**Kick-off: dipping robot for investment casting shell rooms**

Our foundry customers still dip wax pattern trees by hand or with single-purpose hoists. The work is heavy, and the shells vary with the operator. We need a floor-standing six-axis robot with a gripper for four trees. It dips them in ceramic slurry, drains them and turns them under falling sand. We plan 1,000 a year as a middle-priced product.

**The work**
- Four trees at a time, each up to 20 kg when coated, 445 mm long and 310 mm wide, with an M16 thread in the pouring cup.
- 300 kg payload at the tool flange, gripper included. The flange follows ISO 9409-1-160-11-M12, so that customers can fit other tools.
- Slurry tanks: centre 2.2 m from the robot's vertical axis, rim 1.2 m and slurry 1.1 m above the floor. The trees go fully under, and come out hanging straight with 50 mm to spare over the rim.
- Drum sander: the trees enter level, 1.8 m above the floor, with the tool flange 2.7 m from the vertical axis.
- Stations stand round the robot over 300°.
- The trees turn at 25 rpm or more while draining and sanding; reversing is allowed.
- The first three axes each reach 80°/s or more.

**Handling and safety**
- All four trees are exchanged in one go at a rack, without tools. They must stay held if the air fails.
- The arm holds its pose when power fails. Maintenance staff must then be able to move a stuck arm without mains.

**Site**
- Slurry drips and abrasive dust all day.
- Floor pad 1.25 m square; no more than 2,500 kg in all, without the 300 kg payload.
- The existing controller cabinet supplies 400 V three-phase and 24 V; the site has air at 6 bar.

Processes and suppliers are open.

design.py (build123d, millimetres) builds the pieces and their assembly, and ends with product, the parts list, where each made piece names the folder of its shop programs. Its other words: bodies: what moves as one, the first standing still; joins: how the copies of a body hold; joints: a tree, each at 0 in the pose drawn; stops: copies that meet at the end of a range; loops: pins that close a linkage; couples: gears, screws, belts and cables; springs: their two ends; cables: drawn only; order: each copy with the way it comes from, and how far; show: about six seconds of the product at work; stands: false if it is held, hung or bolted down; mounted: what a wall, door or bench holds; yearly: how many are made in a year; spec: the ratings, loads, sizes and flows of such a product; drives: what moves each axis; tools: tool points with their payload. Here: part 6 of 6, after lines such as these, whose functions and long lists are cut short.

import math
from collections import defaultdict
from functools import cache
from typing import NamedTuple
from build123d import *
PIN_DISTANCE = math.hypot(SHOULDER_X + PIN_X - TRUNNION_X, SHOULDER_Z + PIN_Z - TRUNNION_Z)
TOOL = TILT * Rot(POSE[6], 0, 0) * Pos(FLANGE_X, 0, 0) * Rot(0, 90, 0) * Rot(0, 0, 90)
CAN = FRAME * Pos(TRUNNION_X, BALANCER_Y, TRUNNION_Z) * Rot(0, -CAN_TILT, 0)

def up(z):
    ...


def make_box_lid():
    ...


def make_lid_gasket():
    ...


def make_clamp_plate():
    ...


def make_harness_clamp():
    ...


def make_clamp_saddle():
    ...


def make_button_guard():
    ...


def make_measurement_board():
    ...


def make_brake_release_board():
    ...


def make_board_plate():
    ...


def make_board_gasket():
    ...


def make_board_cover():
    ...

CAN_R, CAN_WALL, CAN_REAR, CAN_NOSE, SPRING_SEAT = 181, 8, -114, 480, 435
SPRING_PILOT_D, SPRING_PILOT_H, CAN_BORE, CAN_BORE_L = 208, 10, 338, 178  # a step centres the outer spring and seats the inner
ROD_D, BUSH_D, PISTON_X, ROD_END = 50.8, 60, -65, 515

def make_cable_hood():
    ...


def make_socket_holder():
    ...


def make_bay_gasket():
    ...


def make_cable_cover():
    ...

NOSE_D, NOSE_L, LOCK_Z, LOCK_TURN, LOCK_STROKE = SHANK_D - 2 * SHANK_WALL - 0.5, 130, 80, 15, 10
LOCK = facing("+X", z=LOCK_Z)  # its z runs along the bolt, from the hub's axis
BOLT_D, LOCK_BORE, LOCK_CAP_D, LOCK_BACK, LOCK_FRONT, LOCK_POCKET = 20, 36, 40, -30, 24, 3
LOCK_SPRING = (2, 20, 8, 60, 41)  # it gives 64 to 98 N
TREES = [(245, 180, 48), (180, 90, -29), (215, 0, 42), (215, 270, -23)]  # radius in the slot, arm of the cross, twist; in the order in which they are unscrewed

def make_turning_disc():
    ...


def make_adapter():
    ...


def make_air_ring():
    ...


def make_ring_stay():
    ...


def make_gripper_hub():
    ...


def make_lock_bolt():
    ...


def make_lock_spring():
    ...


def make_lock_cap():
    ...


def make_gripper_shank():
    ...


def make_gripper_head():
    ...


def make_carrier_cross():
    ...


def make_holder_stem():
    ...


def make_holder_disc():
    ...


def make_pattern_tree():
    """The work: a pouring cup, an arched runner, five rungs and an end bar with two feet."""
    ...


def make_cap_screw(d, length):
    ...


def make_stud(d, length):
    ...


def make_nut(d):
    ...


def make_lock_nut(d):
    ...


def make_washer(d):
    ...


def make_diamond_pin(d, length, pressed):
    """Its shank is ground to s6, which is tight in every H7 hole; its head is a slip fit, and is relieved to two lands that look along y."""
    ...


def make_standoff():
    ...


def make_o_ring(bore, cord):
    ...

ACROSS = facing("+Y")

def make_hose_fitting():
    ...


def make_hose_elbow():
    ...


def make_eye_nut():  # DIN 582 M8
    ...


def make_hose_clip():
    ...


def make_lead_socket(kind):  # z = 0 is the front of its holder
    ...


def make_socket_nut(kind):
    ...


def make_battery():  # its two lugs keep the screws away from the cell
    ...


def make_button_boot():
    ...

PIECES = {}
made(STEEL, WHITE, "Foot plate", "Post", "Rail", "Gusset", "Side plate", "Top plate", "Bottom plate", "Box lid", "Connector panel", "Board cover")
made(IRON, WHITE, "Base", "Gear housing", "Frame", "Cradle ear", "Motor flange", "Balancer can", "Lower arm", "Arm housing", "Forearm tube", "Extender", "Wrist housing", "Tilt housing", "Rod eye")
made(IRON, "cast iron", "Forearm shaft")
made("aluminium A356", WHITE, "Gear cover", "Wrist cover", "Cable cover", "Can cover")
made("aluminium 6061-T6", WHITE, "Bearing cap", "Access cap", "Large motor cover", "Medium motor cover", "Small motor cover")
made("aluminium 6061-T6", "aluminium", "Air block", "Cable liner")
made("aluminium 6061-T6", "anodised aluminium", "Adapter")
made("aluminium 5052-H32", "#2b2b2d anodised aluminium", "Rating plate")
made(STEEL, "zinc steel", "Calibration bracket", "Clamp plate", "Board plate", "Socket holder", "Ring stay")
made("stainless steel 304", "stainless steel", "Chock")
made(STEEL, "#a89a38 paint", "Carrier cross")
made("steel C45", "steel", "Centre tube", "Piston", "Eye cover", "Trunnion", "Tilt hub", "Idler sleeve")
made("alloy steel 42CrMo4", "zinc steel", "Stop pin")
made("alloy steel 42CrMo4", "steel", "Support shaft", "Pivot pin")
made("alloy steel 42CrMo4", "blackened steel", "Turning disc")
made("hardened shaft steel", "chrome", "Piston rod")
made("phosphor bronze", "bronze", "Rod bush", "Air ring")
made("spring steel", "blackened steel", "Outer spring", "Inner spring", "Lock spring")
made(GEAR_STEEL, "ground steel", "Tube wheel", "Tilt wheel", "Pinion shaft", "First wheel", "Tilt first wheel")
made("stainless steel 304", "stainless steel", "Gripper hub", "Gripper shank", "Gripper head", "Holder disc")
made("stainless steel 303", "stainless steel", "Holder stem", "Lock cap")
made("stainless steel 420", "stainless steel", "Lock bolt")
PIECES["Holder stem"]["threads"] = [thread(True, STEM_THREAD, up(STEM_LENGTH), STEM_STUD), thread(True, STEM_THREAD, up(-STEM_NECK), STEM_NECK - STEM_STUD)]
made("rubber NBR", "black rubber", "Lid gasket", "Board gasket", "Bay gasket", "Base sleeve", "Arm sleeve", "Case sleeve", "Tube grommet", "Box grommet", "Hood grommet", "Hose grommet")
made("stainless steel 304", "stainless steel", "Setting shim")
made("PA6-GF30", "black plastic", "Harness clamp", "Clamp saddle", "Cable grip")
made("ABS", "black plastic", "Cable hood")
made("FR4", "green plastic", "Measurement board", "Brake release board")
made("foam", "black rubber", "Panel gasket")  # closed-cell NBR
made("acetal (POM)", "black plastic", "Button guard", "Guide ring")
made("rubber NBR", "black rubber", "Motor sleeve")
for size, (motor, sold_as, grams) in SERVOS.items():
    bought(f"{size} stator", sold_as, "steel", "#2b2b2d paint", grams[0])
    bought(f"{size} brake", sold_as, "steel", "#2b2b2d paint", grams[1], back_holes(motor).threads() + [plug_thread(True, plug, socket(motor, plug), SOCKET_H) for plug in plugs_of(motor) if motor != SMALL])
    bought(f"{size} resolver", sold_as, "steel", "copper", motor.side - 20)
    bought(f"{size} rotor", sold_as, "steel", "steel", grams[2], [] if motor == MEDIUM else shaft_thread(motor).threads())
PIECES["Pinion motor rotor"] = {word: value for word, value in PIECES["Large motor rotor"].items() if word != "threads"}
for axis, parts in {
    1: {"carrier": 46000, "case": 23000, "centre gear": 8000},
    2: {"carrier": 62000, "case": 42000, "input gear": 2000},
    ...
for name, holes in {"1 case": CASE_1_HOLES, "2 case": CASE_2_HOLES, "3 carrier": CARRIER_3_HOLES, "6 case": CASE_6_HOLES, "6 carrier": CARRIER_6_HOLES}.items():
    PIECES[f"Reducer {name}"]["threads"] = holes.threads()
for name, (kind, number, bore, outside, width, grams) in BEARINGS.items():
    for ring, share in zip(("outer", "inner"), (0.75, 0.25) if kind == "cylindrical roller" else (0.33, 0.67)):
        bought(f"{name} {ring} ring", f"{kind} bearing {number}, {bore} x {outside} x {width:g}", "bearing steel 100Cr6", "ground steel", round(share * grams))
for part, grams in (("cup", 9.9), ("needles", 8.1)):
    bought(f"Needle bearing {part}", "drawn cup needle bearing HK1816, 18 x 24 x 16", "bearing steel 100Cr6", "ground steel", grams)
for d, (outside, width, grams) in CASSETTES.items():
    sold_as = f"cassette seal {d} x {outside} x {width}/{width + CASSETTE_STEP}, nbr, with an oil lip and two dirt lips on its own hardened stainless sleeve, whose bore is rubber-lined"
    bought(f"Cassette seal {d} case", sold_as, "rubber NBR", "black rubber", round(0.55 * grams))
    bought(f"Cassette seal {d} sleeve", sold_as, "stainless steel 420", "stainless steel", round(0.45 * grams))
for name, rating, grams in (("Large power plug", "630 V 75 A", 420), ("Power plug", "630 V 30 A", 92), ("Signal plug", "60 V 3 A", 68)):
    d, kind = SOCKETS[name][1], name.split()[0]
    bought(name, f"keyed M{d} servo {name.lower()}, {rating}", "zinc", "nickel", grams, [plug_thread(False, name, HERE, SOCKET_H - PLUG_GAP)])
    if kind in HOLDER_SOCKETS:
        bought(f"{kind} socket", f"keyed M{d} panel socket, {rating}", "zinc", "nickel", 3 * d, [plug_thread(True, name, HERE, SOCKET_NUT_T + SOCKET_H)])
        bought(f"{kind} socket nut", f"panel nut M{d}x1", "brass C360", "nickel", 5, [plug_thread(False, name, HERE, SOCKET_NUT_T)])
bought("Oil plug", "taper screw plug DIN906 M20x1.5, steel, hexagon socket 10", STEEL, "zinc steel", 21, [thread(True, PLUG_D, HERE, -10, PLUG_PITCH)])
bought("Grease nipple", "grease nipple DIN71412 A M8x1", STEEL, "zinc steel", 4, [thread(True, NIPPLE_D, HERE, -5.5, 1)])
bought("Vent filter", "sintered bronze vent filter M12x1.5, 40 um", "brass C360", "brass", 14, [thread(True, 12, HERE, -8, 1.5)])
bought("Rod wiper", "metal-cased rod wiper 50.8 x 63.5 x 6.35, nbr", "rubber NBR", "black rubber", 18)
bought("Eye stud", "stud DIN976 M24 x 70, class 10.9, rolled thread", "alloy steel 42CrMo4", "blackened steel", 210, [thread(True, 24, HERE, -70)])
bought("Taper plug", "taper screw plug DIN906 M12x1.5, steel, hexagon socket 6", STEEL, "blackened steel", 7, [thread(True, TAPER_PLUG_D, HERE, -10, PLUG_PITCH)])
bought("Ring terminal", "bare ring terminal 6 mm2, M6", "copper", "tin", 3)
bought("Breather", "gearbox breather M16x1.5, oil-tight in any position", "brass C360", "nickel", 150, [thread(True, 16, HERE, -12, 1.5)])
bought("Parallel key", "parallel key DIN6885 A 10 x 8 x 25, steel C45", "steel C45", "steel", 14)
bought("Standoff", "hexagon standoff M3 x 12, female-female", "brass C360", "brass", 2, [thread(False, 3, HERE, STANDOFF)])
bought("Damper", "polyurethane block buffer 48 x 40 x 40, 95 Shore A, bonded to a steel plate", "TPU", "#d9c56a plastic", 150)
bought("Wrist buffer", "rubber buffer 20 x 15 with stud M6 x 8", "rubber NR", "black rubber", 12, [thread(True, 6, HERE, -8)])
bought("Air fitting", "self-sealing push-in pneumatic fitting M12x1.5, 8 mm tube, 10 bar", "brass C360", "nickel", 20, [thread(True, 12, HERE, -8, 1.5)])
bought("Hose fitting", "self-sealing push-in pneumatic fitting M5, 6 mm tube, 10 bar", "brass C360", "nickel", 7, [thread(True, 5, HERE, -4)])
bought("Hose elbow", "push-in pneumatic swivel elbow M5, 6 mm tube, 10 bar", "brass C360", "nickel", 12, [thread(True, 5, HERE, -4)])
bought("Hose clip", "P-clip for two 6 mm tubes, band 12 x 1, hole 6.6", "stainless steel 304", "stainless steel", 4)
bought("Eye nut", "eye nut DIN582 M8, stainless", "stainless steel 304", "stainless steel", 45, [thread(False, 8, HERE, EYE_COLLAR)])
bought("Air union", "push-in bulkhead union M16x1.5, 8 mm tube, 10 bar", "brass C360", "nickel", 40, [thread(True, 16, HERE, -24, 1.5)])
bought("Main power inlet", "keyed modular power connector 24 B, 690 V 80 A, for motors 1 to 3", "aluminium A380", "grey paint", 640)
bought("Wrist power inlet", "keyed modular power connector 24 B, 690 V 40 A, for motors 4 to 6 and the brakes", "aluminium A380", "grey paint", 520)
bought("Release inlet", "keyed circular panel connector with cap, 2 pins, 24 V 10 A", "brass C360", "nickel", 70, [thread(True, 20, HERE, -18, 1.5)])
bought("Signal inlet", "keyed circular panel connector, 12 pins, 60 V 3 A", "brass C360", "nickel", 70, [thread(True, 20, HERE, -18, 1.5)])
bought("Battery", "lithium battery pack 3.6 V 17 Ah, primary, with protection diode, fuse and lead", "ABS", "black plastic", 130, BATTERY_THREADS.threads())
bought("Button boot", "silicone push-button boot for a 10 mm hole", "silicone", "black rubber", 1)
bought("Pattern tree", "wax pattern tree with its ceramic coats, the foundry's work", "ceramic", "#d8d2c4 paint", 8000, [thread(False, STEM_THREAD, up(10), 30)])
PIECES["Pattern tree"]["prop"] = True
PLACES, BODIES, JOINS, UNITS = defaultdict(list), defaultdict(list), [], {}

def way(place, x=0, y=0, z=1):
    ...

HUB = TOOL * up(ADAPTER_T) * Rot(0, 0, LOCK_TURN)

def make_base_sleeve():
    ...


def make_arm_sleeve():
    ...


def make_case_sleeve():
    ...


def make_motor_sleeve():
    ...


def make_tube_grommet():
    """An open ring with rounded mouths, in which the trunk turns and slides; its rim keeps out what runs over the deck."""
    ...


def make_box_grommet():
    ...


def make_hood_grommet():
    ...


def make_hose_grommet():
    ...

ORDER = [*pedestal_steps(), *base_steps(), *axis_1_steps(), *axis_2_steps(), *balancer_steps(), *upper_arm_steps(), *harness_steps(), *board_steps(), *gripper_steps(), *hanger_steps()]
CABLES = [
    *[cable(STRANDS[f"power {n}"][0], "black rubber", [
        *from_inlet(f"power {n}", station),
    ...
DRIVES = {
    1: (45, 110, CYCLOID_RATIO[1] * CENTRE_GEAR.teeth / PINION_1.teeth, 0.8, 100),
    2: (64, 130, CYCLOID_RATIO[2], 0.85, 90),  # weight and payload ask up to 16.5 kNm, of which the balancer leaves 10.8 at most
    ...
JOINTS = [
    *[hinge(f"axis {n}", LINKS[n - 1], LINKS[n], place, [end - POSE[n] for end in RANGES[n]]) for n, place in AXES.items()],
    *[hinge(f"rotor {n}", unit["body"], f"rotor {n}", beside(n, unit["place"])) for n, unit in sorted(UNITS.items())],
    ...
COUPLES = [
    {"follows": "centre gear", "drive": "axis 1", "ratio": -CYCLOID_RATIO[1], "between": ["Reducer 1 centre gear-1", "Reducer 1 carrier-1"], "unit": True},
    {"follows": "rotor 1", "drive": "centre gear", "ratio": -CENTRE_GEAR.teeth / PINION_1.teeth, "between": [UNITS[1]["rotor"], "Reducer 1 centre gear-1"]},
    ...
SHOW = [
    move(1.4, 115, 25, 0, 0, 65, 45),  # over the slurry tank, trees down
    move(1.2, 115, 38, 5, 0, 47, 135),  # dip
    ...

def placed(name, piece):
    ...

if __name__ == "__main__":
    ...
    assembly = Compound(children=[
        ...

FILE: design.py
        *placed("Socket holder", make_socket_holder()),  # Socket holder
        *placed("Power socket", make_lead_socket("Power")),  # Power socket
        *placed("Power socket nut", make_socket_nut("Power")),  # Power socket nut
        *placed("Signal socket", make_lead_socket("Signal")),  # Signal socket
        *placed("Signal socket nut", make_socket_nut("Signal")),  # Signal socket nut
        *placed("Tube grommet", make_tube_grommet()),  # Tube grommet
        *placed("Box grommet", make_box_grommet()),  # Box grommet
        *placed("Hose grommet", make_hose_grommet()),  # Hose grommet
        *placed("Clamp plate", make_clamp_plate()),  # Clamp plate
        *placed("Harness clamp", make_harness_clamp()),  # Harness clamp
        *placed("Clamp saddle", make_clamp_saddle()),  # Clamp saddle
        *placed("Base sleeve", make_base_sleeve()),  # Base sleeve
        *placed("Arm sleeve", make_arm_sleeve()),  # Arm sleeve
        *placed("Case sleeve", make_case_sleeve()),  # Case sleeve
        *placed("Motor sleeve", make_motor_sleeve()),  # Motor sleeve
        *placed("Cap screw M8x70", make_cap_screw(8, 70)),  # Cap screw M8x70
        *placed("Cap screw M8x40", make_cap_screw(8, 40)),  # Cap screw M8x40
        *placed("Cap screw M6x10", make_cap_screw(6, 10)),  # Cap screw M6x10
        *placed("Lid gasket", make_lid_gasket()),  # Lid gasket
        *placed("Box lid", make_box_lid()),  # Box lid
        *placed("Cable hood", make_cable_hood()),  # Cable hood
        *placed("Hood grommet", make_hood_grommet()),  # Hood grommet
        *placed("Bay gasket", make_bay_gasket()),  # Bay gasket
        *placed("Cable cover", make_cable_cover()),  # Cable cover
        *placed("Board plate", make_board_plate()),  # Board plate
        *placed("Board gasket", make_board_gasket()),  # Board gasket
        *placed("Board cover", make_board_cover()),  # Board cover
        *placed("Button boot", make_button_boot()),  # Button boot
        *placed("Standoff", make_standoff()),  # Standoff
        *placed("Battery", make_battery()),  # Battery
        *placed("Button guard", make_button_guard()),  # Button guard
        *placed("Cap screw M3x8", make_cap_screw(3, 8)),  # Cap screw M3x8
        *placed("Cap screw M3x14", make_cap_screw(3, 14)),  # Cap screw M3x14
        *placed("Measurement board", make_measurement_board()),  # Measurement board
        *placed("Brake release board", make_brake_release_board()),  # Brake release board
        *placed("Cap screw M3x6", make_cap_screw(3, 6)),  # Cap screw M3x6
        *placed("Diamond pin 10x20", make_diamond_pin(10, 20, 9)),  # Diamond pin 10x20
        *placed("Turning disc", make_turning_disc()),  # Turning disc
        *placed("Cap screw M12x25", make_cap_screw(12, 25)),  # Cap screw M12x25
        *placed("Adapter", make_adapter()),  # Adapter
        *placed("O ring 179.8x2.5", make_o_ring(179.8, 2.5)),  # O ring 179.8x2.5
        *placed("O ring 8x2.5", make_o_ring(8, 2.5)),  # O ring 8x2.5
        *placed("Air ring", make_air_ring()),  # Air ring
        *placed("Hose fitting", make_hose_fitting()),  # Hose fitting
        *placed("Hose elbow", make_hose_elbow()),  # Hose elbow
        *placed("Lock bolt", make_lock_bolt()),  # Lock bolt
        *placed("O ring 31.8x2.5", make_o_ring(31.8, 2.5)),  # O ring 31.8x2.5
        *placed("O ring 15.8x2.5", make_o_ring(15.8, 2.5)),  # O ring 15.8x2.5
        *placed("Lock spring", make_lock_spring()),  # Lock spring
        *placed("Lock cap", make_lock_cap()),  # Lock cap
        *placed("Ring stay", make_ring_stay()),  # Ring stay
        *placed("Stud M8x120", make_stud(8, 120)),  # Stud M8x120
        *placed("Lock nut M8", make_lock_nut(8)),  # Lock nut M8
        *placed("Eye nut", make_eye_nut()),  # Eye nut
        *placed("Hose clip", make_hose_clip()),  # Hose clip
        *placed("Gripper hub", make_gripper_hub()),  # Gripper hub
        *placed("Gripper shank", make_gripper_shank()),  # Gripper shank
        *placed("Gripper head", make_gripper_head()),  # Gripper head
        *placed("Cap screw M12x70", make_cap_screw(12, 70)),  # Cap screw M12x70
        *placed("Carrier cross", make_carrier_cross()),  # Carrier cross
        *placed("Holder stem", make_holder_stem()),  # Holder stem
        *placed("Washer M16", make_washer(16)),  # Washer M16
        *placed("Nut M16", make_nut(16)),  # Nut M16
        *placed("Holder disc", make_holder_disc()),  # Holder disc
        *placed("Lock nut M16", make_lock_nut(16)),  # Lock nut M16
        *placed("Pattern tree", make_pattern_tree()),  # Pattern tree
    ])

ARM_GRAMS, PEDESTAL_GRAMS, GRIPPER_GRAMS = 1550000, 410000, 65000
PAYLOAD = 300  # kg at the tool flange; the gripper and its trees count toward it
# Farther out the wrist's torque sets the load: the gripper, level with four coated trees of 20 kg, asks 1130 Nm; axis 4 gives 1320 and axis 5 gives 1500.
TREE_KG, TREES_Z = 20, 840
AIR_BAR = 6  # from a 5/2 valve in the cell's cabinet
LOCK_FORCE = round(AIR_BAR / 10 * math.pi / 4 * (LOCK_BORE**2 - BOLT_D**2))
product = {
    "name": "Shell dipping robot",
    "yearly": 1000,
    "pieces": PIECES,
    "bodies": dict(BODIES),
    "joins": JOINS,
    "joints": JOINTS,
    "loops": [{"between": ["rod", "lower arm"], "at": list((CAN * Pos(PIN_DISTANCE, 0, 0)).position), "axis": list(way(CAN * ACROSS))}],
    "couples": COUPLES,
    "springs": [{"copy": f"{name} spring-1", "from": ["rod", list((CAN * Pos(PISTON_X + rise, 0, 0)).position)], "to": ["can", list((CAN * Pos(SPRING_SEAT - rise, 0, 0)).position)]}
                for name, rise in (("Outer", 0), ("Inner", SPRING_PILOT_H))]
    + [{"copy": "Lock spring-1", "from": ["flange", list((HUB * LOCK * up(LOCK_BACK)).position)], "to": ["bolt", list((HUB * LOCK * up(LOCK_BACK + LOCK_SPRING[-1])).position)]}],
    "stops": [{"joint": joint, "at": at, "between": [f"{one}-1", f"{other}-1"]}
              for joint, at, one, other in (("lock", 0, "Lock bolt", "Gripper hub"), ("lock", LOCK_STROKE, "Lock bolt", "Lock cap"), ("hanger", 0, "Gripper shank", "Gripper hub"))],
    "drives": [{"joint": f"axis {n}", "by": [UNITS[n]["stator"], UNITS[n]["rotor"]], "rated": round(rated * ratio * efficiency), "peak": round(peak * ratio * efficiency), "speed": speed, "brake": True}
               for n, (rated, peak, ratio, efficiency, speed) in DRIVES.items()]
    + [{"joint": "lock", "by": ["Gripper hub-1", "Lock bolt-1"], "rated": LOCK_FORCE, "peak": LOCK_FORCE, "speed": 50}],
    "tools": [{"on": "Turning disc-1", "at": list(TOOL.position), "payload_kg": PAYLOAD}],
    # Rails, all from the controller cabinet through the inlets on the base; currents are rated and peak:
    #   drives 1 to 3, 400 V three-phase, 25 and 61 A, 36 and 72 A, 25 and 50 A: main power inlet (80 A), 4 x 6 mm2 cables, M40 plugs (75 A)
    #   drives 4 to 6, 400 V three-phase, 10 and 26 A (axis 6: 5 and 12 A): wrist power inlet (40 A), 4 x 1.5 mm2 cables, M23 plugs (30 A)
    #   brakes, 24 V, 6 A, with a contact for each brake: a pair in each motor cable; the brake cable joins them to the release board's six outputs
    #   brake release, 24 V, 6 A, taken ahead of the contactors, so that it stays live after a stop: wrist power inlet, brake cable, release board;
    #   when the cabinet is dead, a battery on the release inlet feeds it; a transistor on the board blocks one that is clipped on the wrong way round
    #   measurement, 24 V, 0.3 A: signal inlet, signal cable with the serial link, measurement board; without it the 3.6 V battery feeds the
    #   processor, the exciter and the converters, which read the resolvers in short bursts and so keep the turn counts
    #   resolvers 1 to 6: one cable each from the measurement board to the motor's signal plug
    #   protective earth: main power inlet to the stud on the connector panel, and on to the base; a core in each motor cable earths the link that
    #   carries the motor, and a lead from the frame earths the lower arm
    #   air, 6 bar: two hoses from the connector panel to the air block, and on through the hose guide and the air ring to both sides of the lock bolt
    # All that passes axis 1 is torsion-rated for 180 degrees a metre each way: shielded PUR robot cables for motors, brakes and signal, and PUR air hoses.
    # The cabinet holds the fuses of all rails; both boards and the battery have one of their own.
    # The stop buttons and their two contactors are in the cabinet; they cut the drives and the brake rail, and the brakes close.
    "cables": CABLES,
    "order": ORDER,
    "show": SHOW,
    "stands": False,
    "mounted": [f"Stud M20x70-{k + 1}" for k in range(len(PLACES["Stud M20x70"]))] + [f"Foot plate-{k + 1}" for k in range(4)],
    "spec": {
        "grams": ARM_GRAMS + PEDESTAL_GRAMS + GRIPPER_GRAMS,
        "volts": 400,
        "loads": [
            {"on": "Turning disc-1", "newtons": round(9.81 * PAYLOAD), "way": [0, 0, -1], "at": list(TOOL.position)},
            {"on": "Carrier cross-1", "newtons": round(9.81 * TREE_KG * len(TREES)), "way": [0, 0, -1], "at": list((TOOL * up(TREES_Z)).position)},
        ],
        "mates": [["Turning disc-1", "PCD 160"]],
    },
}
